**Kick-off: 24-hour second-zone watch head**

Pilots who own our customer's wristwatch want universal time on the same wrist, without a second strap. We need a small 24-hour watch head with hour and minute hands that sits in the bracelet, between the main watch and the first link. It is sold as an accessory, 3,000 a year.

**What it fits**
- Main watch: 20.0 mm between the lugs, with its own 1.8 mm spring bar. The lug ends are round, 1.9 mm in radius about the bar's axis.
- Bracelet: the end link is 17.8 mm wide and has a round end of 3.6 mm, bored for a standard 18 x 1.5 mm spring bar.

**Targets**
- At most 30 mm long, 28 mm wide and 8 mm thick, everything included, and 20 g.
- It lies along the wrist like a link, and looks at home beside a polished steel watch.
- Right to 30 s a month, even after weeks in a drawer. At least two years between visits to a watchmaker.
- The wearer sets it without a tool.
- It carries a pull of 80 N along the bracelet.
- Water resistant to 3 bar (ISO 22810). It survives a 1 m fall (ISO 1413) and daily sweat.
- Factory cost at most 120 dollars.

**Who makes it**
A watch-case workshop with a small assembly room. It can't cut watch wheels. Any special tool must pay for itself within the first year's output.

**Design reasoning**

**What the brief comes down to**

The head is a link in a chain. I size the pull path for 100 N, a quarter above the brief, so each end of a spring bar carries 50 N. Water at 3 bar (0.3 MPa) presses on glass and back. For the fall I take 5,000 g on the small parts. Heights below are measured from the back's outer face.

**Getting a day-long dial into 30 mm**

1. **A bought quartz movement.** A hand-wound one stops within days in a drawer. The workshop can't cut wheels, so the 24-hour gearing has to come inside the movement: 14:56 and 10:60 teeth give 1:24.
2. **A small shaped calibre, 13 x 15.15 x 2.21 mm.** A common round movement of 25.6 mm would stretch the head from 26.9 to about 37 mm. The cell is sunk 1.7 mm into the movement. Wholly behind it, the cell would bring the thickness to 6.9 + 1.7 = 8.6 mm, over the limit.
3. **The height stack.** Back 1.0, free space 0.64, cell and clamp 0.55, movement 2.21, hand seats 1.35, free space 0.35, crystal 0.8: together 6.9 mm.

**Hanging between two hinges**

4. **An arched band, 50 mm in radius and 2.5 mm thick.** A flat band at the same height would put the main watch's hinge 1.36 mm higher off the wrist. The arch brings the two hinge axes to 3.6 and 3.7 mm.
5. **A cross tube brazed to the case.** A tube in one piece with the case is possible, but needs a bore ten diameters long in every case. Stock tube brings its bore with it. It is 19.9 mm long, 4 mm outside and 2 mm inside. A cradle holds a quarter of its round over 17.8 mm, about 56 mm², so 100 N gives 1.8 MPa in the braze.
6. **Two short lugs, 18 mm apart.** The bar's 0.8 mm tips enter blind holes by 0.9 mm, so the flanks stay unbroken. The holes are drilled at 6° from over the opposite lug. Shear in a tip is 50 / 0.50 = 100 MPa. Bending is worse: with the load at mid-tip, 50 x 0.45 / 0.050 = 450 MPa in the tip, and 50 x 2.0 / 0.131 = 760 MPa in the pin's 1.1 mm neck, where it leaves the bar's tube. The bought bar needs hard-drawn pins and a pull test.
7. **316 stainless steel for the outside.** It stands sweat and matches its neighbours. Titanium looks greyer, and at 15 g its saving isn't needed.

**Keeping water out of an arched case**

8. **Movement in from behind.** Its rim stops on a step in the 15.4 mm bore, and the dial stands free in a 13.7 mm throat. Only the back opens for service.
9. **A separate fixed bezel.** With the crystal set straight into the case, a flat seat would stand above the falling arch at top and bottom, and the case would need a raised ring. A pressed bezel carries that seat instead. The price is one more O-ring, in a groove underneath and squeezed 25%.
10. **A flat sapphire, 13.6 x 0.8 mm, in a nylon gasket.** At 3 bar it sees 1.24 x 0.3 x (6.45 / 0.8)² = 24 MPa, little for sapphire.
11. **A square back on four M1.2 screws.** A threaded back needs a thread outside the 16.7 mm seal gland, where the housing has only about 0.5 mm a side. The square's corners have room for screws. The O-ring is squeezed 20%.
12. **A nylon casing ring between back and movement.** Small pips crush to take up tolerances. A plain solid ring could hold the back off its seal.

**Setting with a fingernail**

13. **A crown rather than a recessed pusher,** which would need a tool. A 0.6 mm gap behind the 3.2 mm head admits a nail. The crown pulls out 0.5 mm. Its O-ring rides on the hub and stays inside the crown tube at both ends of travel, squeezed 25%.

**A face to read**

14. **Engraved dial.** Twenty white strokes mark the hours, and gaps mark the four quarters. Twelve bezel lines repeat the even hours.
15. **Hands on friction seats.** The hour blade clears the dial by 0.35 mm, the minute blade clears the hour hand by 0.30 and the crystal by 0.35. The pipes come closest, at 0.10 mm.
16. **Dial feet with flat heads, silver soldered.** Both heads reach under a stroke, where 0.15 mm of brass is left, so a weld could mark the face. In a fall the 0.47 g dial pulls with 23 N, or 10 MPa over two laps of 1.13 mm².

**Making 3,000 a year**

- Case: forged near its shape, then milled. I estimate 16 dollars against 24 from bar, to be confirmed; this serves the cost target. The bezel seat and small holes are cut after brazing.
- Cross tube: sawn from tube, ends turned and countersunk.
- Bezel: turned from tube, groove and lines milled. Its press diameter is held to h7.
- Back: milled from both sides of 2 mm sheet, with spigot and seal face in one set-up.
- Crown and crown tube: turned; the crown is knurled and tapped, the tube reamed.
- Dial: cut from brass sheet, engraved, and lacquered after soldering. Feet: turned from wire.
- Hands: stamped from brass strip, with drawn pipes. Small dies should pay at this number; a mould for metal injection hardly would.
- Casing ring: injection moulded in PA6.
- Bought: movement with stem, SR521SW cell, dial washer, crystal and gasket, three O-rings, screws, spring bar.

**Putting it together**

1. Braze the cross tube, finish and wash the case, and press in the crown tube.
2. Put the O-ring into the bezel and press the bezel in, one line toward the cross tube. Add gasket and crystal.
3. Fit cell, dial washer and dial to the movement, and tighten the two side screws on the feet.
4. Press on both hands, pointing to the top.
5. Insert this group from behind, then the casing ring with its slot toward the crown.
6. Grease the crown's O-ring, cement the crown to the stem, and push it in until the setting lever catches.
7. Screw on the back with its greased seal. Test, then fit the spring bar.

**Check against the brief**

- Main watch: met in size. The tube has 0.05 mm a side between the lugs, the bar 0.2 mm play, and the lug ends clear the case by 0.3 mm. To be confirmed: a fork tool can't get in beside the tube, so the main watch's lugs must be drilled through to release the bar.
- Bracelet: met in size, with 0.1 mm a side and 0.3 mm behind the link's end. Releasing the bar stays open: its lug holes are blind, and the link leaves no room for a fork tool. Either the holes must go through the lugs, or the customer must confirm a notch in the link.
- 24-hour display: met, exactly 24:1. The numerals are print, still to be drawn.
- Length 26.9 mm of 30 and thickness 6.9 mm of 8: met. Width 24.7 mm, or 25.2 with the crown out, of 28: met.
- Mass 15 g of 20: met.
- Lie on the wrist, and polish beside the main watch: to be tested on a first sample.
- 30 s a month: to be tested.
- Two years: to be tested. The 16 mAh cell allows 16 / 17,520 h = 0.9 µA on average.
- Setting without a tool: to be tested with real fingernails.
- 80 N pull: to be tested; the necks of the bar's pins are the weakest place.
- 3 bar, 1 m fall and sweat: to be tested.
- Cost and tooling payback: not costed. The forged case, bought movement and stamped hands serve them. Before release, both need quotes for the pieces, the dies and the ring's mould.

**Trade-offs I accept**

- The movement's hand heights, rim height, foot positions and the sinks at its foot holes must be confirmed with its supplier.
- The casing ring takes a stack from 0.10 mm loose to 0.15 mm tight. All tolerances at their limits at once could exceed that, and too tight a stack holds the back off its seal. The pip height, set at the first shots, can't cure that: bore depth, spigot height, the ring's flange and the movement's rim height need tolerances that keep within the range.
- The ring also goes in turned round, and then blocks the stem. Assembly must watch the slot.
- The arch leaves the bezel's seat only 0.7 mm high at top and bottom.

design.py (build123d, millimetres) builds the pieces and their assembly, and ends with product, the parts list, where each made piece names the folder of its shop programs. Its other words: bodies: what moves as one, the first standing still; joins: how the copies of a body hold; joints: a tree, each at 0 in the pose drawn; holds_by: the pair that keeps a setting, or hand, or load; flexible: thin and springy; couples: gears, screws, belts and cables; order: each copy with the way it comes from, and how far; show: about six seconds of the product at work; yearly: how many are made in a year; spec: the ratings, loads, sizes and flows of such a product; aside: pushed off its place meanwhile; tolerances: datums, sizes and fits that matter, by piece.

FILE: design.py
"""Second time zone module: a 24-hour quartz watch head that is worn in a bracelet."""
from math import acos, atan, cos, degrees, pi, radians, sin, sqrt, tan

from build123d import *


# Case. The origin is the middle of the back's outer face; the cross tube lies toward +y.
ARCH_R, ARCH_TOP, BAND = 50, 6.2, 2.5  # the band is arched to the wrist
ARCH_Z = ARCH_TOP - ARCH_R
END_ANGLE = 11.2  # both end faces of the body point to the arch's centre
BODY_Y, TIP_Y = ARCH_R * sin(radians(END_ANGLE)), -13.3  # half the body's length; tips of the lugs
HEAD_W, TIP_W = 24, 21  # width at the cross tube and at the tips
EDGE_R, NOSE_R, HEEL_R = 0.6, 0.7, 1.2  # edges of the flanks; upper and lower corner of a lug
LUG_GAP = 18  # takes an 18 mm bracelet end and spring bar
TUBE_D, TUBE_BORE, TUBE_L, TUBE_EDGE = 4, 2, 19.9, 0.3  # for a 20 mm lug gap and a 1.8 mm spring bar
TUBE_MOUTH = 2.3  # countersunk at both ends
TUBE_OUT = 2.2  # the tube's axis, from the end face
NECK_STEP = 0.25  # ledge that cradles the tube, a step below the top
LIP_T, NECK_L = 3, 1.2  # over the keel's width it reaches further under the tube
KEEL_W = 17.8  # housing under the band
BOSS_W, BOSS_X, NOTCH_D = 3.8, 10.7, 4  # carries the crown tube, and stands back from the crown for a fingernail
BORE_D, THROAT_D = 15.4, 13.7  # stepped bore: the movement's rim bears on the step, and the dial lies free in the throat
LEAD, SHAKE = 0.1, 0.05  # lead-in and play

# Back, with its seal and four screws
BACK_W, BACK_T, BACK_EDGE = 17.4, 1, 0.4
SPIGOT_D, SPIGOT_BORE, SPIGOT_H = BORE_D - SHAKE, 13.8, 0.6  # the spigot pilots the back, and is the inner wall of the gland
BACK_CORD, GLAND_D, GLAND = 0.5, 16.7, 0.4  # O-ring 15 x 0.5, stretched 2 % on the spigot and squeezed 20 %
SCREW_D, SCREW_PITCH, SCREW_L, SCREW_HEAD, SCREW_SLOT = 1.2, 0.25, 3, 2.3, 0.3  # DIN 963 M1.2 x 3
SCREW_SPAN, SCREW_FREE, SCREW_SINK = 13.6, 1.3, 2.6
SCREW_DRILL, SCREW_DRILL_L, SCREW_TAP_L = 0.95, 3.3, 2.5

# Bought 5 1/2 x 6 3/4 ligne quartz movement with 24-hour display, and its SR521SW cell
MOVEMENT_W, MOVEMENT_L, MOVEMENT_D, MOVEMENT_T = 13, 15.15, 15.3, 2.21
SEAT_Z = 4.4  # its dial seat
MOVEMENT_Z = SEAT_Z - MOVEMENT_T
HOUR_PIPE_D, HOUR_PIPE_H, CANNON_D, CANNON_H = 1.2, 0.9, 0.7, 1.35  # seats of the hands
STEM_D, STEM_PITCH, STEM_Z, STEM_PULL = 0.9, 0.225, SEAT_Z - 1, 0.5  # its setting lever holds the stem in or out
STEM_START, STEM_THREAD, STEM_END = 3, 7, 8.8
CELL_D, CELL_T, CELL_SUNK, CELL_AT = 5.8, 2.15, 1.7, (-2.4, -3)
CLAMP_L, CLAMP_W, CLAMP_T = 4, 1.2, 0.1  # the cell's plus contact; the minus contact is the recess's floor
CELL_Z = MOVEMENT_Z + CELL_SUNK - CELL_T

# The bought movement's own motion work lies open under the dial: 14:56 and 10:60 make 1:24
MODULE, PRESSURE_ANGLE, BACKLASH = 0.1, 25, 0.005
CANNON_TEETH, MINUTE_TEETH, PINION_TEETH, HOUR_TEETH = 14, 56, 10, 60
CENTRES = MODULE * (CANNON_TEETH + MINUTE_TEETH) / 2
WHEEL_T, HOUR_SUNK, MINUTE_SUNK, ARBOR_L, POST_D, PIVOT_PLAY = 0.15, 0.3, 0.55, 0.8, 0.5, 0.02
WASHER_D, WASHER_T, WASHER_BOW = 3.6, 0.03, 0.3  # drawn free; the dial flattens it by half, and it holds the hour wheel down and still

# Casing ring, between the back's spigot and the movement
RING_D, RING_FREE = 15.25, 0.075  # its flange stands free of both
RING_Z = BACK_T + SPIGOT_H + RING_FREE
CHEEK_L, CHEEK_H, STEM_SLOT = 5, 1.6, 2  # the cheeks fill the bore beside the movement's flats
PIPS, PIP_D, PIP_CRUSH = 4, 0.5, 0.05  # on both faces of the flange; back and movement crush them, which takes up the tolerances
GATE_FLAT = 0.45  # behind the whole cheek: the gate's vestige stands on it, clear of the bore

# Dial and hands
DIAL_D, DIAL_T, DIAL_HOLE = 13.5, 0.4, 1.6
FOOT_D, FOOT_L, FOOT_X = 0.7, 1.5, 4.8  # two feet locate the dial in the movement
FOOT_HEAD_D, FOOT_HEAD_T, SOLDER_GAP = 1.2, 0.1, 0.05  # a flat head laps the dial's back, over a foil of silver solder
FOOT_SINK_D, FOOT_SINK = 1.5, 0.2  # the mouths of the movement's holes clear head and solder
FEET = [(-FOOT_X, 3.4), (FOOT_X, -2.8)]  # uneven, so that it goes on one way only
DIAL_SCREW_D, DIAL_SCREW_PITCH, DIAL_SCREW_L, DIAL_SCREW_SLOT = 0.8, 0.2, 1.3, 0.15  # the movement's side screws lock them
STROKE_IN, STROKE_OUT, STROKE_W, STROKE_DEEP = 4.85, 6, 0.3, 0.25
STROKE_ANGLES = [15 * hour for hour in range(24) if hour % 6]
HAND_T, HAND_POINT = 0.15, 0.5
TIGHT = 0.015  # friction fit of the hands, on watch pipes that hold 0.003 either way
# Length, width and hub of each hand
HOUR_HAND = (4.2, 0.8, 2.1, HOUR_PIPE_D - TIGHT, 0.25)
MINUTE_HAND = (5.9, 0.6, 1.5, CANNON_D - TIGHT, 0.2)
HOUR_Z = SEAT_Z + HOUR_PIPE_H - HAND_T
MINUTE_Z = SEAT_Z + CANNON_H - HAND_T
TIME = 6 + 28.5 / 60  # hours

# Fixed bezel and crystal
BEZEL_D, BEZEL_OPEN, BEZEL_Z, BEZEL_RIM_Z, BEZEL_TOP = 16.8, 12.9, SEAT_Z + DIAL_T, 6.45, 6.7
BEZEL_LINES, LINE_W = 12, 0.25
BEZEL_PRESS, DIAL_FREE = 0.05, 0.1  # interference in the case; room over the dial's rim
BEZEL_SEAL_D, BEZEL_CORD, GROOVE_W, GROOVE_DEEP = 14, 0.6, 1, 0.45  # O-ring 14 x 0.6 in a groove under the bezel, squeezed 25 %
GASKET_D, CRYSTAL_D, CRYSTAL_T, CRYSTAL_Z, CRYSTAL_BEVEL = 14.2, 13.6, 0.8, 6.1, 0.2
GASKET_SQUEEZE = 0.025  # on each side of its 0.35 wall

# Crown
CROWN_D, CROWN_L, CROWN_X, CROWN_EDGE = 3.2, 1.4, 11.3, 0.1
FLUTES, FLUTE_DEEP = 24, 0.18  # a straight knurl
HUB_D, HUB_L, HUB_DRILL, HUB_DRILL_L, HUB_TAP_L = 1.53, 3.8, 0.7, 2, 1.65  # tapped for the 0.9 stem
CROWN_SEAL_D, CROWN_CORD, NECK_W, NECK_AT = 1, 0.4, 0.55, 0.85  # O-ring 1 x 0.4 on a neck of the hub, squeezed 25 %; it comes out with the crown
SLEEVE_D, SLEEVE_BORE, SLEEVE_L, SLEEVE_PRESS = 2.2, 1.6, 2.5, 0.03  # crown tube; its press fit is its seal
SLEEVE_SEAT_L, HUB_FREE = 2, 1.8  # its seat in the case

# Spring bar 18 x 1.5
BAR_Y, BAR_Z, BAR_D, BAR_TUBE_L = -11.55, 3.7, 1.5, 14.9
BAR_NECK, BAR_FLANGE_D, BAR_FLANGE, BAR_EDGE = 1.1, 1.4, 0.45, 0.15
BAR_TIP_D, BAR_TIP, BAR_TRAVEL, BAR_PIN_L = 0.8, 0.9, 1.05, 4.5
LUG_HOLE_D, LUG_HOLE_L, LUG_HOLE_SLANT = 0.95, 1, 6  # blind, drilled at a slant over the other lug
DRILL_POINT = 0.3  # of the drill's diameter

UP = (Align.CENTER, Align.CENTER, Align.MIN)
DOWN = (Align.CENTER, Align.CENTER, Align.MAX)
NECK_R = ARCH_R - BAND / 2
# The middle of the band in each end face, with z pointing out of the face
HEAD = Pos(0, 0, ARCH_Z) * Rot(-END_ANGLE, 0, 0) * Pos(0, 0, NECK_R) * Rot(-90, 0, 0)
FOOT = Pos(0, 0, ARCH_Z) * Rot(END_ANGLE, 0, 0) * Pos(0, 0, NECK_R) * Rot(90, 0, 0)
# The mouths of the lug holes, with z pointing into the lug
LUG_HOLES = [Pos(side * (LUG_GAP + BAR_TIP) / 2, BAR_Y, BAR_Z) * Rot(0, side * (90 + LUG_HOLE_SLANT), 0) * Pos(0, 0, -BAR_TIP / 2) for side in (1, -1)]
# The tips of the dial screws, from the dial seat, with z pointing out of the movement's flats
DIAL_SCREWS = [Pos(x, y, -FOOT_L / 2) * Rot(0, 90 * x / FOOT_X, 0) * Pos(0, 0, FOOT_D / 2) for x, y in FEET]


def flank(y):
    """Half the band's width at y."""
    return (TIP_W + (HEAD_W - TIP_W) * (y - TIP_Y) / (BODY_Y - TIP_Y)) / 2


def plan_outline(stock=0):
    """The tapered flanks from above, drawn on past both ends."""
    corners = ((1, TIP_Y - 2), (1, BODY_Y + 2), (-1, BODY_Y + 2), (-1, TIP_Y - 2))
    with BuildSketch(mode=Mode.PRIVATE) as outline:
        Polygon(*[(side * (flank(y) + stock), y) for side, y in corners], align=None)
    return outline.sketch


def side_outline():
    """The band from the right, from the lug's tip to the head."""
    lean = tan(radians(END_ANGLE))
    with BuildSketch(mode=Mode.PRIVATE) as side:
        with Locations((0, ARCH_Z)):
            Circle(ARCH_R)
            Circle(ARCH_R - BAND, mode=Mode.SUBTRACT)
        Polygon((TIP_Y, 0), (-ARCH_Z * lean, 0), (ARCH_R * lean, ARCH_TOP), (TIP_Y, ARCH_TOP), align=None, mode=Mode.INTERSECT)
        heel, nose = side.vertices().group_by(Axis.X)[0].sort_by(Axis.Y)
        fillet(heel, HEEL_R)
        fillet(side.vertices().sort_by_distance(nose)[0], NOSE_R)
    return side.sketch


def teeth_outline(teeth):
    """Involute spur teeth, with one tooth on +x."""
    pitch, pressure = MODULE * teeth / 2, radians(PRESSURE_ANGLE)
    base, tip, root = pitch * cos(pressure), pitch + MODULE, pitch - 1.25 * MODULE

    def point(radius, side, tooth):
        roll = acos(min(base / radius, 1))
        half = (pi * MODULE / 2 - BACKLASH) / (2 * pitch) + tan(pressure) - pressure - tan(roll) + roll
        angle = 2 * pi * tooth / teeth + side * half
        return radius * cos(angle), radius * sin(angle)

    with BuildSketch(mode=Mode.PRIVATE) as outline:
        with BuildLine():
            for k in range(teeth):
                ThreePointArc(*[point(r, -1, k) for r in (root, pitch, tip)])
                RadiusArc(point(tip, -1, k), point(tip, 1, k), -tip)
                ThreePointArc(*[point(r, 1, k) for r in (tip, pitch, root)])
                RadiusArc(point(root, 1, k), point(root, -1, k + 1), -root)
        make_face()
    return outline.sketch


def make_case():
    with BuildPart() as case:
        with BuildSketch(Plane.YZ):  # arched, tapered band with rounded flanks
            add(side_outline())
        extrude(amount=HEAD_W, both=True)
        extrude(plan_outline(), 2 * ARCH_TOP, mode=Mode.INTERSECT)
        flanks = case.faces().sort_by(Axis.X)
        fillet(flanks[0].edges() + flanks[-1].edges(), EDGE_R)
        with BuildSketch(Plane.XY.offset(BACK_T)):  # keel and crown boss
            Rectangle(KEEL_W, 2 * BODY_Y)
            Rectangle(BOSS_X, BOSS_W, align=(Align.MIN, Align.CENTER))
        extrude(amount=SEAT_Z - BACK_T)
        with Locations(HEAD):  # end face, and the neck on it
            Box(HEAD_W, HEAD_W, TUBE_D, align=UP, mode=Mode.SUBTRACT)
            with Locations((0, NECK_STEP - BAND / 2)):
                Box(TUBE_L, BAND - NECK_STEP, NECK_L, align=(Align.CENTER, Align.MIN, Align.MIN))
                Box(KEEL_W, LIP_T, NECK_L, align=(Align.CENTER, Align.MIN, Align.MIN))
            with Locations((0, 0, TUBE_OUT)):
                Cylinder(TUBE_D / 2, HEAD_W, rotation=(0, 90, 0), mode=Mode.SUBTRACT)
        with Locations(FOOT):  # gap between the lugs
            Box(LUG_GAP, LUG_GAP, LUG_GAP, align=UP, mode=Mode.SUBTRACT)
        for d, z0, z1 in ((GLAND_D, BACK_T, BACK_T + GLAND), (BORE_D, BACK_T, SEAT_Z),
                          (THROAT_D, BACK_T, BEZEL_Z), (BEZEL_D, BEZEL_Z, BEZEL_TOP)):
            with Locations((0, 0, z0)):
                Cylinder(d / 2, z1 - z0, align=UP, mode=Mode.SUBTRACT)
        with Locations((0, 0, BACK_T)), GridLocations(SCREW_SPAN, SCREW_SPAN, 2, 2):  # tapped for the back
            Cylinder(SCREW_D / 2, SCREW_TAP_L, align=UP, mode=Mode.SUBTRACT)
            Cylinder(SCREW_DRILL / 2, SCREW_DRILL_L, align=UP, mode=Mode.SUBTRACT)
        with Locations(Location((BOSS_X, 0, STEM_Z), (0, 90, 0))):  # seat of the crown tube
            Cylinder(NOTCH_D / 2, CROWN_L, align=UP, mode=Mode.SUBTRACT)
            Cylinder(SLEEVE_D / 2, SLEEVE_SEAT_L, align=DOWN, mode=Mode.SUBTRACT)
            Cylinder(HUB_FREE / 2, BOSS_X, align=DOWN, mode=Mode.SUBTRACT)
        with Locations(*LUG_HOLES):  # for the spring bar
            Cylinder(LUG_HOLE_D / 2, 2 * LUG_HOLE_L, mode=Mode.SUBTRACT)
            with Locations((0, 0, LUG_HOLE_L)):
                Cone(LUG_HOLE_D / 2, 0, DRILL_POINT * LUG_HOLE_D, align=UP, mode=Mode.SUBTRACT)
    return case.part


def make_cross_tube():
    with BuildPart() as tube:
        Cylinder(TUBE_D / 2, TUBE_L)
        fillet(tube.edges().filter_by(GeomType.CIRCLE), TUBE_EDGE)
        with Locations(*tube.faces().filter_by(Plane.XY)):
            CounterSinkHole(TUBE_BORE / 2, TUBE_MOUTH / 2, counter_sink_angle=90)
    return tube.part


def make_bezel():
    """Stands on z = 0, with the O-ring's groove and a recess over the dial underneath."""
    outer, rim, top, ledge = (BEZEL_D + BEZEL_PRESS) / 2, BEZEL_RIM_Z - BEZEL_Z, BEZEL_TOP - BEZEL_Z, CRYSTAL_Z - BEZEL_Z
    slope = degrees(atan((top - rim) / (outer - GASKET_D / 2)))
    with BuildPart() as bezel:
        with BuildSketch(Plane.XZ):
            Polygon((THROAT_D / 2, 0), (outer - LEAD, 0), (outer, LEAD), (outer, rim), (GASKET_D / 2, top), (GASKET_D / 2, ledge),
                    (BEZEL_OPEN / 2, ledge), (BEZEL_OPEN / 2, DIAL_FREE), (THROAT_D / 2, DIAL_FREE), align=None)
            with Locations((BEZEL_SEAL_D / 2, 0)):
                Rectangle(GROOVE_W, GROOVE_DEEP, align=Align.MIN, mode=Mode.SUBTRACT)
        revolve(axis=Axis.Z)
        with PolarLocations(outer, BEZEL_LINES), Locations(Location((0, 0, rim), (0, slope, 0))):  # V-shaped hour lines
            Box(BEZEL_D - BEZEL_OPEN, LINE_W / sqrt(2), LINE_W / sqrt(2), rotation=(45, 0, 0), mode=Mode.SUBTRACT)
    return bezel.part


def make_crystal_gasket():
    with BuildPart() as gasket:
        Cylinder(GASKET_D / 2 + GASKET_SQUEEZE, BEZEL_TOP - CRYSTAL_Z, align=UP)
        Hole(CRYSTAL_D / 2 - GASKET_SQUEEZE)
    return gasket.part


def make_crystal():
    with BuildPart() as crystal:
        Cylinder(CRYSTAL_D / 2, CRYSTAL_T, align=UP)
        chamfer(crystal.edges().sort_by(Axis.Z)[-1], CRYSTAL_BEVEL)
        chamfer(crystal.edges().sort_by(Axis.Z)[0], LEAD)
    return crystal.part


def make_dial():
    with BuildPart() as stroke:  # V-shaped, with round ends
        with BuildSketch(Plane.XY.offset(DIAL_T)):
            SlotOverall(STROKE_OUT - STROKE_IN, STROKE_W)
        extrude(amount=-STROKE_DEEP, taper=30)
    with BuildPart() as dial:
        Cylinder(DIAL_D / 2, DIAL_T, align=UP)
        Hole(DIAL_HOLE / 2)
        with Locations(*[Rot(0, 0, angle) * Pos((STROKE_IN + STROKE_OUT) / 2, 0) for angle in STROKE_ANGLES]):
            add(stroke.part, mode=Mode.SUBTRACT)
    return dial.part


def make_dial_foot():
    """Its tip, on z = 0, has a lead-in; its head is soldered to the dial."""
    with BuildPart() as foot:
        Cylinder(FOOT_D / 2, FOOT_L - SOLDER_GAP, align=UP)
        chamfer(foot.edges().sort_by(Axis.Z)[0], LEAD)
        with Locations((0, 0, FOOT_L - SOLDER_GAP)):
            Cylinder(FOOT_HEAD_D / 2, FOOT_HEAD_T, align=DOWN)
    return foot.part


def hand_outline(length, width):
    """The blade of a hand, pointing to +y."""
    return [(width / 2, 0), (width / 2, length - HAND_POINT), (0, length), (-width / 2, length - HAND_POINT), (-width / 2, 0)]


def hand(length, width, hub, seat, pipe):
    with BuildPart() as part:
        with BuildSketch():
            Circle(hub / 2)
            Polygon(*hand_outline(length, width), align=None)
        extrude(amount=HAND_T)
        Cylinder((seat + HAND_T) / 2, pipe, align=DOWN)
        Hole(seat / 2)
    return part.part


def make_hour_hand():
    return hand(*HOUR_HAND)


def make_minute_hand():
    return hand(*MINUTE_HAND)


def make_movement():
    """The dial seat is z = 0, and the stem leaves toward +x."""
    with BuildPart() as body:
        with BuildSketch():
            Circle(MOVEMENT_D / 2)
            Rectangle(MOVEMENT_W, MOVEMENT_L, mode=Mode.INTERSECT)
        extrude(amount=-MOVEMENT_T)
        with BuildSketch():  # sink of the hour wheel
            Circle(MODULE * (HOUR_TEETH + 4) / 2)
        extrude(amount=-HOUR_SUNK - SHAKE, mode=Mode.SUBTRACT)
        with BuildSketch():  # sink of the cannon pinion and the minute wheel
            Circle(MODULE * (CANNON_TEETH + 4) / 2)
            with Locations((0, CENTRES)):
                Circle(MODULE * (MINUTE_TEETH + 4) / 2)
                Circle(POST_D / 2, mode=Mode.SUBTRACT)
        extrude(amount=-MINUTE_SUNK, mode=Mode.SUBTRACT)
        Hole((CANNON_D + PIVOT_PLAY) / 2, MINUTE_SUNK + ARBOR_L)
        with Locations(*FEET):
            CounterBoreHole((FOOT_D + SHAKE) / 2, FOOT_SINK_D / 2, FOOT_SINK)
        with Locations(*DIAL_SCREWS), Locations((0, 0, -FOOT_D / 2)):
            Cylinder(DIAL_SCREW_D / 2, MOVEMENT_W, align=UP, mode=Mode.SUBTRACT)
        with Locations((*CELL_AT, -MOVEMENT_T)):
            Cylinder(CELL_D / 2, CELL_SUNK, align=UP, mode=Mode.SUBTRACT)
        with Locations(Location((STEM_START, 0, STEM_Z - SEAT_Z), (0, 90, 0))):
            Cylinder(STEM_D / 2 + SHAKE / 2, MOVEMENT_W, align=UP, mode=Mode.SUBTRACT)
    return body.part


def make_cannon_pinion():
    """Its leaves stand on z = 0, and carry the hour wheel."""
    with BuildPart() as pinion:
        extrude(teeth_outline(CANNON_TEETH), MINUTE_SUNK - HOUR_SUNK)
        Cylinder(CANNON_D / 2, MINUTE_SUNK + CANNON_H, align=UP)
        Cylinder(CANNON_D / 2, ARBOR_L, align=DOWN)
    return pinion.part


def make_minute_wheel():
    with BuildPart() as wheel:
        extrude(teeth_outline(MINUTE_TEETH), WHEEL_T)
        extrude(teeth_outline(PINION_TEETH), MINUTE_SUNK - SHAKE)
        Hole((POST_D + PIVOT_PLAY) / 2)
    return wheel.part


def make_hour_wheel():
    with BuildPart() as wheel:
        extrude(teeth_outline(HOUR_TEETH), WHEEL_T)
        Cylinder(HOUR_PIPE_D / 2, HOUR_SUNK + HOUR_PIPE_H, align=UP)
        Hole((CANNON_D + PIVOT_PLAY) / 2)
    return wheel.part


def make_dial_washer():
    """Bowed foil; its middle lies on z = 0."""
    radius = WASHER_D**2 / 8 / WASHER_BOW
    with BuildPart() as washer:
        with Locations((0, 0, radius)):
            Cylinder(radius, WASHER_D + 1, rotation=(0, 90, 0))
            Cylinder(radius - WASHER_T, WASHER_D + 1, rotation=(0, 90, 0), mode=Mode.SUBTRACT)
        Cylinder(WASHER_D / 2, radius, mode=Mode.INTERSECT)
        Hole(HOUR_PIPE_D / 2 + SHAKE)
    return washer.part


def pin(d, length):
    with BuildPart() as part:
        Cylinder(d / 2, length, align=UP)
    return part.part


def make_dial_screw():
    """Its tip bears on a foot at z = 0."""
    with BuildPart() as screw:
        Cylinder(DIAL_SCREW_D / 2, DIAL_SCREW_L, align=UP)
        with Locations((0, 0, DIAL_SCREW_L)):
            Box(DIAL_SCREW_D, DIAL_SCREW_SLOT, 2 * DIAL_SCREW_SLOT, mode=Mode.SUBTRACT)
    return screw.part


def make_stem():
    return pin(STEM_D, STEM_END - STEM_START)


def make_cell():
    return pin(CELL_D, CELL_T)


def make_cell_clamp():
    """Bears on the cell at z = 0; its foot stands on the movement."""
    with BuildPart() as clamp:
        with BuildSketch():
            SlotCenterPoint((CLAMP_L / 2, 0), (0, 0), CLAMP_W)
        extrude(amount=-CLAMP_T)
        with Locations((CLAMP_L, 0)):
            Cylinder(CLAMP_W / 2, CELL_T - CELL_SUNK, align=UP)
    return clamp.part


def make_casing_ring():
    """The flange stands on z = 0; its pips bear on the back's spigot and carry the movement's rim."""
    flange = MOVEMENT_Z - RING_FREE - RING_Z
    with BuildPart() as ring:
        Cylinder(RING_D / 2, flange, align=UP)
        Hole(SPIGOT_BORE / 2)
        with BuildSketch():
            Circle(RING_D / 2)
            Rectangle(RING_D, CHEEK_L, mode=Mode.INTERSECT)
            Rectangle(MOVEMENT_W + 2 * SHAKE, RING_D, mode=Mode.SUBTRACT)
        extrude(amount=flange + CHEEK_H)
        with Locations((0, 0, flange)):
            Box(RING_D, STEM_SLOT, CHEEK_H, align=(Align.MIN, Align.CENTER, Align.MIN), mode=Mode.SUBTRACT)
        split(bisect_by=Plane.YZ.offset(GATE_FLAT - RING_D / 2))  # gate flat
        with Locations((0, 0, flange / 2)), PolarLocations((RING_D + SPIGOT_BORE) / 4, PIPS, 45):
            Cylinder(PIP_D / 2, flange + 2 * (RING_FREE + PIP_CRUSH))
    return ring.part

def make_back():
    with BuildPart() as back:
        with BuildSketch():
            RectangleRounded(BACK_W, BACK_W, (BACK_W - SCREW_SPAN) / 2)
        extrude(amount=BACK_T)
        chamfer(back.edges().group_by(Axis.Z)[0], BACK_EDGE)
        with Locations(Plane.YX), GridLocations(SCREW_SPAN, SCREW_SPAN, 2, 2):
            CounterSinkHole(SCREW_FREE / 2, SCREW_SINK / 2, counter_sink_angle=90)
        with Locations((0, 0, BACK_T)):
            Cylinder(SPIGOT_D / 2, SPIGOT_H, align=UP)
            chamfer(back.edges().sort_by(Axis.Z)[-1], LEAD)
            Cylinder(SPIGOT_BORE / 2, SPIGOT_H, align=UP, mode=Mode.SUBTRACT)
    return back.part


def make_back_screw():
    """Countersunk, slotted; the head's face is z = 0."""
    with BuildPart() as screw:
        Cone(SCREW_SINK / 2, SCREW_D / 2, (SCREW_SINK - SCREW_D) / 2, align=UP)
        Cylinder(SCREW_HEAD / 2, SCREW_L, align=UP, mode=Mode.INTERSECT)
        Cylinder(SCREW_D / 2, SCREW_L, align=UP)
        Box(SCREW_SINK, SCREW_SLOT, 2 * SCREW_SLOT, mode=Mode.SUBTRACT)
    return screw.part


def o_ring(bore, cord):
    with BuildPart() as seal:
        Torus((bore + cord) / 2, cord / 2)
    return seal.part


def make_back_seal():
    return o_ring(SPIGOT_D, BACK_CORD)


def make_bezel_seal():
    return o_ring(BEZEL_SEAL_D, BEZEL_CORD)


def make_crown_seal():
    return o_ring(CROWN_SEAL_D, CROWN_CORD)


def make_crown_tube():
    """Stands on the floor of its seat, z = 0; the outer mouth leads the O-ring in."""
    with BuildPart() as tube:
        Cylinder((SLEEVE_D + SLEEVE_PRESS) / 2, SLEEVE_L, align=UP)
        chamfer(tube.edges().sort_by(Axis.Z)[0], LEAD)
        with Locations((0, 0, SLEEVE_L)):
            CounterSinkHole(SLEEVE_BORE / 2, SLEEVE_BORE / 2 + LEAD, counter_sink_angle=90)
    return tube.part


def make_crown():
    """The fluted head stands on z = 0; the hub below it carries the O-ring and is tapped for the stem."""
    with BuildPart() as crown:
        Cylinder(CROWN_D / 2, CROWN_L, align=UP)
        chamfer(crown.edges().sort_by(Axis.Z)[-1], CROWN_EDGE)
        with PolarLocations(CROWN_D / 2, FLUTES):  # V-shaped
            Box(FLUTE_DEEP * sqrt(2), FLUTE_DEEP * sqrt(2), CROWN_L, rotation=(0, 0, 45), align=UP, mode=Mode.SUBTRACT)
        Cylinder(HUB_D / 2, HUB_L, align=DOWN)
        chamfer(crown.edges().sort_by(Axis.Z)[0], 2 * LEAD)
        with BuildSketch(Plane.XY.offset(-NECK_AT)):
            Circle(HUB_D / 2)
            Circle(CROWN_SEAL_D / 2, mode=Mode.SUBTRACT)
        extrude(amount=-NECK_W, mode=Mode.SUBTRACT)
        with Locations((0, 0, -HUB_L)):
            Cylinder(STEM_D / 2, HUB_TAP_L, align=UP, mode=Mode.SUBTRACT)
            Cylinder(HUB_DRILL / 2, HUB_DRILL_L, align=UP, mode=Mode.SUBTRACT)
    return crown.part


def make_bar_tube():
    with BuildPart() as tube:
        Cylinder(BAR_D / 2, BAR_TUBE_L)
        fillet(tube.edges().filter_by(GeomType.CIRCLE), BAR_EDGE)  # ends rolled in over the pins
        Hole((BAR_NECK + SHAKE) / 2)
    return tube.part


def make_bar_pin():
    """The flange bears on the lug at z = 0."""
    with BuildPart() as part:
        Cylinder(BAR_FLANGE_D / 2, BAR_FLANGE, align=DOWN)
        fillet(part.edges().filter_by(GeomType.CIRCLE), BAR_EDGE)
        Cylinder(BAR_NECK / 2, BAR_PIN_L, align=DOWN)
        Cylinder(BAR_TIP_D / 2, BAR_TIP, align=UP)
    return part.part


if __name__ == "__main__":
    RIGHT, LEFT = (0, 90, 0), (0, -90, 0)
    foot, dial_screw, screw, bar_pin = make_dial_foot(), make_dial_screw(), make_back_screw(), make_bar_pin()
    assembly = Compound(children=[
        Location((0, 0, 0)) * make_case(),  # Case-1
        HEAD * Location((0, 0, TUBE_OUT), RIGHT) * make_cross_tube(),  # Cross tube-1
        Location((0, 0, BEZEL_Z + GROOVE_DEEP / 2)) * make_bezel_seal(),  # Bezel seal-1
        Location((0, 0, BEZEL_Z)) * make_bezel(),  # Bezel-1
        Location((0, 0, CRYSTAL_Z)) * make_crystal_gasket(),  # Crystal gasket-1
        Location((0, 0, CRYSTAL_Z)) * make_crystal(),  # Crystal-1
        Location((0, 0, SEAT_Z)) * make_dial(),  # Dial-1
        *[Location((x, y, SEAT_Z - FOOT_L)) * foot for x, y in FEET],  # Dial foot
        Location((0, 0, HOUR_Z), -15 * TIME) * make_hour_hand(),  # Hour hand-1
        Location((0, 0, MINUTE_Z), -360 * TIME) * make_minute_hand(),  # Minute hand-1
        Location((0, 0, SEAT_Z)) * make_movement(),  # Movement-1
        Location((0, 0, SEAT_Z - MINUTE_SUNK), 90 + 180 / CANNON_TEETH) * make_cannon_pinion(),  # Cannon pinion-1
        Location((0, CENTRES, SEAT_Z - MINUTE_SUNK), -90) * make_minute_wheel(),  # Minute wheel-1
        Location((0, 0, SEAT_Z - HOUR_SUNK), 90 + 180 / HOUR_TEETH) * make_hour_wheel(),  # Hour wheel-1
        Location((0, 0, SEAT_Z - HOUR_SUNK + WHEEL_T)) * make_dial_washer(),  # Dial washer-1
        *[Location((0, 0, SEAT_Z)) * place * dial_screw for place in DIAL_SCREWS],  # Dial screw
        Location((STEM_START, 0, STEM_Z), RIGHT) * make_stem(),  # Stem-1
        Location((*CELL_AT, CELL_Z)) * make_cell(),  # Cell-1
        Location((*CELL_AT, CELL_Z)) * make_cell_clamp(),  # Cell clamp-1
        Location((0, 0, RING_Z)) * make_casing_ring(),  # Casing ring-1
        Location((0, 0, BACK_T + GLAND / 2)) * make_back_seal(),  # Back seal-1
        Location((0, 0, 0)) * make_back(),  # Back-1
        *[place * screw for place in GridLocations(SCREW_SPAN, SCREW_SPAN, 2, 2)],  # Back screw
        Location((BOSS_X - SLEEVE_SEAT_L, 0, STEM_Z), RIGHT) * make_crown_tube(),  # Crown tube-1
        Location((CROWN_X - NECK_AT - NECK_W / 2, 0, STEM_Z), RIGHT) * make_crown_seal(),  # Crown seal-1
        Location((CROWN_X, 0, STEM_Z), RIGHT) * make_crown(),  # Crown-1
        Location((0, BAR_Y, BAR_Z), RIGHT) * make_bar_tube(),  # Spring bar tube-1
        Location((-LUG_GAP / 2, BAR_Y, BAR_Z), LEFT) * bar_pin,  # Spring bar pin-1
        Location((LUG_GAP / 2, BAR_Y, BAR_Z), RIGHT) * bar_pin,  # Spring bar pin-2
    ])

STEEL = {"material": "stainless steel 316", "finish": "stainless steel"}  # the low-carbon 316L
CALIBRE = {"bought": "quartz watch movement 5 1/2 x 6 3/4 ligne, two hands, 24-hour display, hand fitting 1.20 / 0.70, 1.35 high, 1.55 V", "material": "brass", "finish": "nickel"}
SPRING_BAR = {"bought": "watch spring bar 18 x 1.5, single flange, stainless", "material": "stainless steel 304", "finish": "stainless steel"}
BAR = ["Spring bar tube-1", "Spring bar pin-1", "Spring bar pin-2"]
DIAL_FEET = ["Dial foot-1", "Dial foot-2"]
CLOCKWISE, ABOVE, BELOW = [0, 0, -1], [0, 0, 1], [0, 0, -1]

product = {
    "name": "24-hour second time zone watch head",
    "yearly": 3000,
    "pieces": {
        "Case": {"folder": "case", **STEEL},
        "Cross tube": {"folder": "cross_tube", **STEEL},
        "Bezel": {"folder": "bezel", **STEEL},
        "Back": {"folder": "back", **STEEL},
        "Crown": {"folder": "crown", **STEEL},
        "Crown tube": {"folder": "crown_tube", **STEEL},
        "Dial": {"folder": "dial", "material": "brass C260", "finish": "#131c26 paint", "inside": "white paint"},  # the engraved strokes are painted white, to be read
        "Hour hand": {"folder": "hour_hand", "material": "brass C260", "finish": "white paint"},
        "Minute hand": {"folder": "minute_hand", "material": "brass C260", "finish": "white paint"},
        "Dial foot": {"folder": "dial_foot", "material": "brass C260", "finish": "brass"},
        "Casing ring": {"folder": "casing_ring", "material": "PA6", "finish": "white plastic"},
        "Movement": {**CALIBRE, "grams": 1.4,
                     "threads": [{"male": False, "d": DIAL_SCREW_D, "pitch": DIAL_SCREW_PITCH, "from": list(tip.position),
                                  "to": list((tip * Pos(0, 0, DIAL_SCREW_L)).position)} for tip in DIAL_SCREWS]},
        "Cannon pinion": {**CALIBRE, "material": "hardened steel", "grams": 0.01},
        "Minute wheel": {**CALIBRE, "finish": "brass", "grams": 0.03},
        "Hour wheel": {**CALIBRE, "finish": "brass", "grams": 0.04},
        "Dial screw": {**CALIBRE, "material": "hardened steel", "grams": 0.005,
                       "threads": [{"male": True, "d": DIAL_SCREW_D, "pitch": DIAL_SCREW_PITCH, "from": [0, 0, 0], "to": [0, 0, DIAL_SCREW_L]}]},
        "Dial washer": {"bought": "bowed dial washer 3.6 x 1.3 x 0.03", "material": "phosphor bronze", "finish": "brass", "grams": 0.002, "flexible": True},
        "Stem": {**CALIBRE, "material": "hardened steel", "grams": 0.04,
                 "threads": [{"male": True, "d": STEM_D, "pitch": STEM_PITCH, "from": [0, 0, STEM_THREAD - STEM_START], "to": [0, 0, STEM_END - STEM_START]}]},
        "Cell clamp": {**CALIBRE, "material": "stainless spring steel 301", "grams": 0.006},
        "Cell": {"bought": "silver oxide cell SR521SW, 1.55 V, 16 mAh", "material": "steel", "finish": "nickel", "grams": 0.23},
        "Crystal": {"bought": "flat sapphire watch crystal 13.6 x 0.8", "material": "glass", "finish": "clear", "grams": 0.46},
        "Crystal gasket": {"bought": "nylon I-ring for a 13.6 watch crystal, 0.35 x 0.6", "material": "PA6", "finish": "#b5ad8e plastic", "grams": 0.01},
        "Back seal": {"bought": "ORING 15x0.5", "material": "rubber NBR"},
        "Bezel seal": {"bought": "ORING 14x0.6", "material": "rubber NBR"},
        "Crown seal": {"bought": "ORING 1x0.4", "material": "rubber NBR"},  # greased, and so is the tube that it turns in
        "Back screw": {"bought": "countersunk screw DIN 963 M1.2 x 3, slotted, stainless, with thread lock", "material": "stainless steel 304", "finish": "stainless steel", "grams": 0.02,
                       "threads": [{"male": True, "d": SCREW_D, "pitch": SCREW_PITCH, "from": [0, 0, (SCREW_SINK - SCREW_D) / 2], "to": [0, 0, SCREW_L]}]},
        "Spring bar tube": {**SPRING_BAR, "grams": 0.11},
        "Spring bar pin": {**SPRING_BAR, "grams": 0.03},
    },
    "bodies": {
        "case": ["Case-1"],
        "minutes": ["Cannon pinion-1", "Minute hand-1"],
        "minute wheel": ["Minute wheel-1"],
        "hours": ["Hour wheel-1", "Hour hand-1"],
        "crown": ["Stem-1", "Crown-1", "Crown seal-1"],
        "left pin": ["Spring bar pin-1"],
        "right pin": ["Spring bar pin-2"],
    },
    "joins": [
        ["Cross tube-1", "Case-1", "braze"],  # in the furnace, before anything else is fitted
        ["Bezel-1", "Case-1", "press"],
        ["Crown tube-1", "Case-1", "press"],
        ["Crystal gasket-1", "Bezel-1", "press"],
        ["Crystal-1", "Crystal gasket-1", "press"],
        ["Crown-1", "Stem-1", "glue"],  # cement in the thread, so that it turns both ways
        *[[foot, "Dial-1", "solder"] for foot in DIAL_FEET],  # silver soldered in a jig with cadmium-free Ag 156, and washed of flux before the dial is lacquered
        ["Hour hand-1", "Hour wheel-1", "press"],
        ["Minute hand-1", "Cannon pinion-1", "press"],
    ],
    "joints": [
        {"name": "minutes", "type": "hinge", "on": "case", "moves": "minutes", "at": [0, 0, SEAT_Z], "axis": CLOCKWISE},
        {"name": "minute wheel", "type": "hinge", "on": "case", "moves": "minute wheel", "at": [0, CENTRES, SEAT_Z - MINUTE_SUNK], "axis": CLOCKWISE},
        {"name": "hours", "type": "hinge", "on": "case", "moves": "hours", "at": [0, 0, SEAT_Z], "axis": CLOCKWISE,
         "holds_by": ["Dial washer-1", "Hour wheel-1"]},
        {"name": "crown", "type": "turn-slide", "on": "case", "moves": "crown", "at": [CROWN_X, 0, STEM_Z], "axis": [1, 0, 0], "range": [0, STEM_PULL]},
        {"name": "left pin", "type": "slide", "on": "case", "moves": "left pin", "at": [-LUG_GAP / 2, BAR_Y, BAR_Z], "axis": [1, 0, 0], "range": [0, BAR_TRAVEL]},
        {"name": "right pin", "type": "slide", "on": "case", "moves": "right pin", "at": [LUG_GAP / 2, BAR_Y, BAR_Z], "axis": [-1, 0, 0], "range": [0, BAR_TRAVEL]},
    ],
    "couples": [  # inside the movement, the stepping motor or the pulled crown turns the cannon pinion
        {"follows": "minute wheel", "drive": "minutes", "ratio": -CANNON_TEETH / MINUTE_TEETH, "between": ["Minute wheel-1", "Cannon pinion-1"]},
        {"follows": "hours", "drive": "minute wheel", "ratio": -PINION_TEETH / HOUR_TEETH, "between": ["Hour wheel-1", "Minute wheel-1"]},
    ],
    "order": [
        {"group": "head", "steps": [
            {"put": ["Case-1"]},
            {"put": ["Cross tube-1"], "from": [0, 1, 0], "travel": 6},
            {"put": ["Crown tube-1"], "from": [1, 0, 0], "travel": 6},
            {"group": "bezel", "steps": [{"put": ["Bezel-1"]}, {"put": ["Bezel seal-1"], "from": BELOW, "travel": 3}]},
            {"put": ["@bezel"], "from": ABOVE, "travel": 6},
            {"put": ["Crystal gasket-1"], "from": ABOVE, "travel": 6},
            {"put": ["Crystal-1"], "from": ABOVE, "travel": 6},
            {"group": "works", "steps": [
                {"put": ["Movement-1", "Cannon pinion-1", "Minute wheel-1", "Hour wheel-1"]},
                {"put": ["Cell-1"], "from": BELOW, "travel": 6},
                {"put": ["Cell clamp-1"], "from": BELOW, "travel": 6},
                {"put": ["Dial washer-1"], "from": ABOVE, "travel": 6},
                {"group": "dial", "steps": [{"put": ["Dial-1"]}, {"put": DIAL_FEET, "from": BELOW, "travel": 3}]},
                {"put": ["@dial"], "from": ABOVE, "travel": 6},
                {"put": ["Dial screw-1"], "from": [-1, 0, 0], "travel": 3},
                {"put": ["Dial screw-2"], "from": [1, 0, 0], "travel": 3},
                {"put": ["Hour hand-1"], "from": ABOVE, "travel": 6},
                {"put": ["Minute hand-1"], "from": ABOVE, "travel": 6},
            ]},
            {"put": ["@works"], "from": BELOW, "travel": 10},
            {"put": ["Casing ring-1"], "from": BELOW, "travel": 6},
            {"group": "stem", "steps": [{"put": ["Crown-1"]}, {"put": ["Crown seal-1"], "from": [-1, 0, 0], "travel": 6},
                                        {"put": ["Stem-1"], "from": [-1, 0, 0], "travel": 6}]},
            {"put": ["@stem"], "from": [1, 0, 0], "travel": 12},
            {"group": "back", "steps": [{"put": ["Back-1"]}, {"put": ["Back seal-1"], "from": ABOVE, "travel": 3}]},
            {"put": ["@back"], "from": BELOW, "travel": 6},
            {"put": [f"Back screw-{k}" for k in (1, 2, 3, 4)], "from": BELOW, "travel": 6},
        ]},
        {"put": BAR},
        {"put": ["@head"], "from": [0, 1, 0], "travel": 6, "aside": {BAR[1]: [BAR_TRAVEL, 0, 0], BAR[2]: [-BAR_TRAVEL, 0, 0]}},
    ],
    "tolerances": {  # the two press seats
        "Bezel": {"features": [{"at": [(BEZEL_D + BEZEL_PRESS) / 2, 0, GROOVE_DEEP], "size": "h7", "ra": 0.8}]},
        "Crown tube": {"features": [{"at": [(SLEEVE_D + SLEEVE_PRESS) / 2, 0, SLEEVE_SEAT_L / 2], "size": "h7", "ra": 0.8}]},
    },
    "spec": {
        "size": [None, None, 6.9], "grams": 15, "volts": 1.55, "ip": 68,  # water resistant to 3 bar
        "work": [{"drive": "minutes", "by": "motor", "out": "hours", "travel": 360 / 24}],
        "loads": [{"on": "Cross tube-1", "newtons": 100, "way": [0, 1, 0]}, {"on": "Spring bar tube-1", "newtons": 100, "way": [0, -1, 0]},
                  {"on": "Crystal-1", "newtons": 45, "way": BELOW}, {"on": "Back-1", "newtons": 65, "way": ABOVE}],  # bracelet pull; 3 bar
    },
    "show": [
        {"move": {"crown.slide": STEM_PULL}, "seconds": 0.7},
        {"move": {"crown.turn": 1080, "minutes": 4 * 360}, "seconds": 3, "steady": True},
        {"move": {"crown.slide": 0}, "seconds": 0.7},
        {"move": {"minutes": 6 * 360}, "seconds": 2, "steady": True},
    ],
}
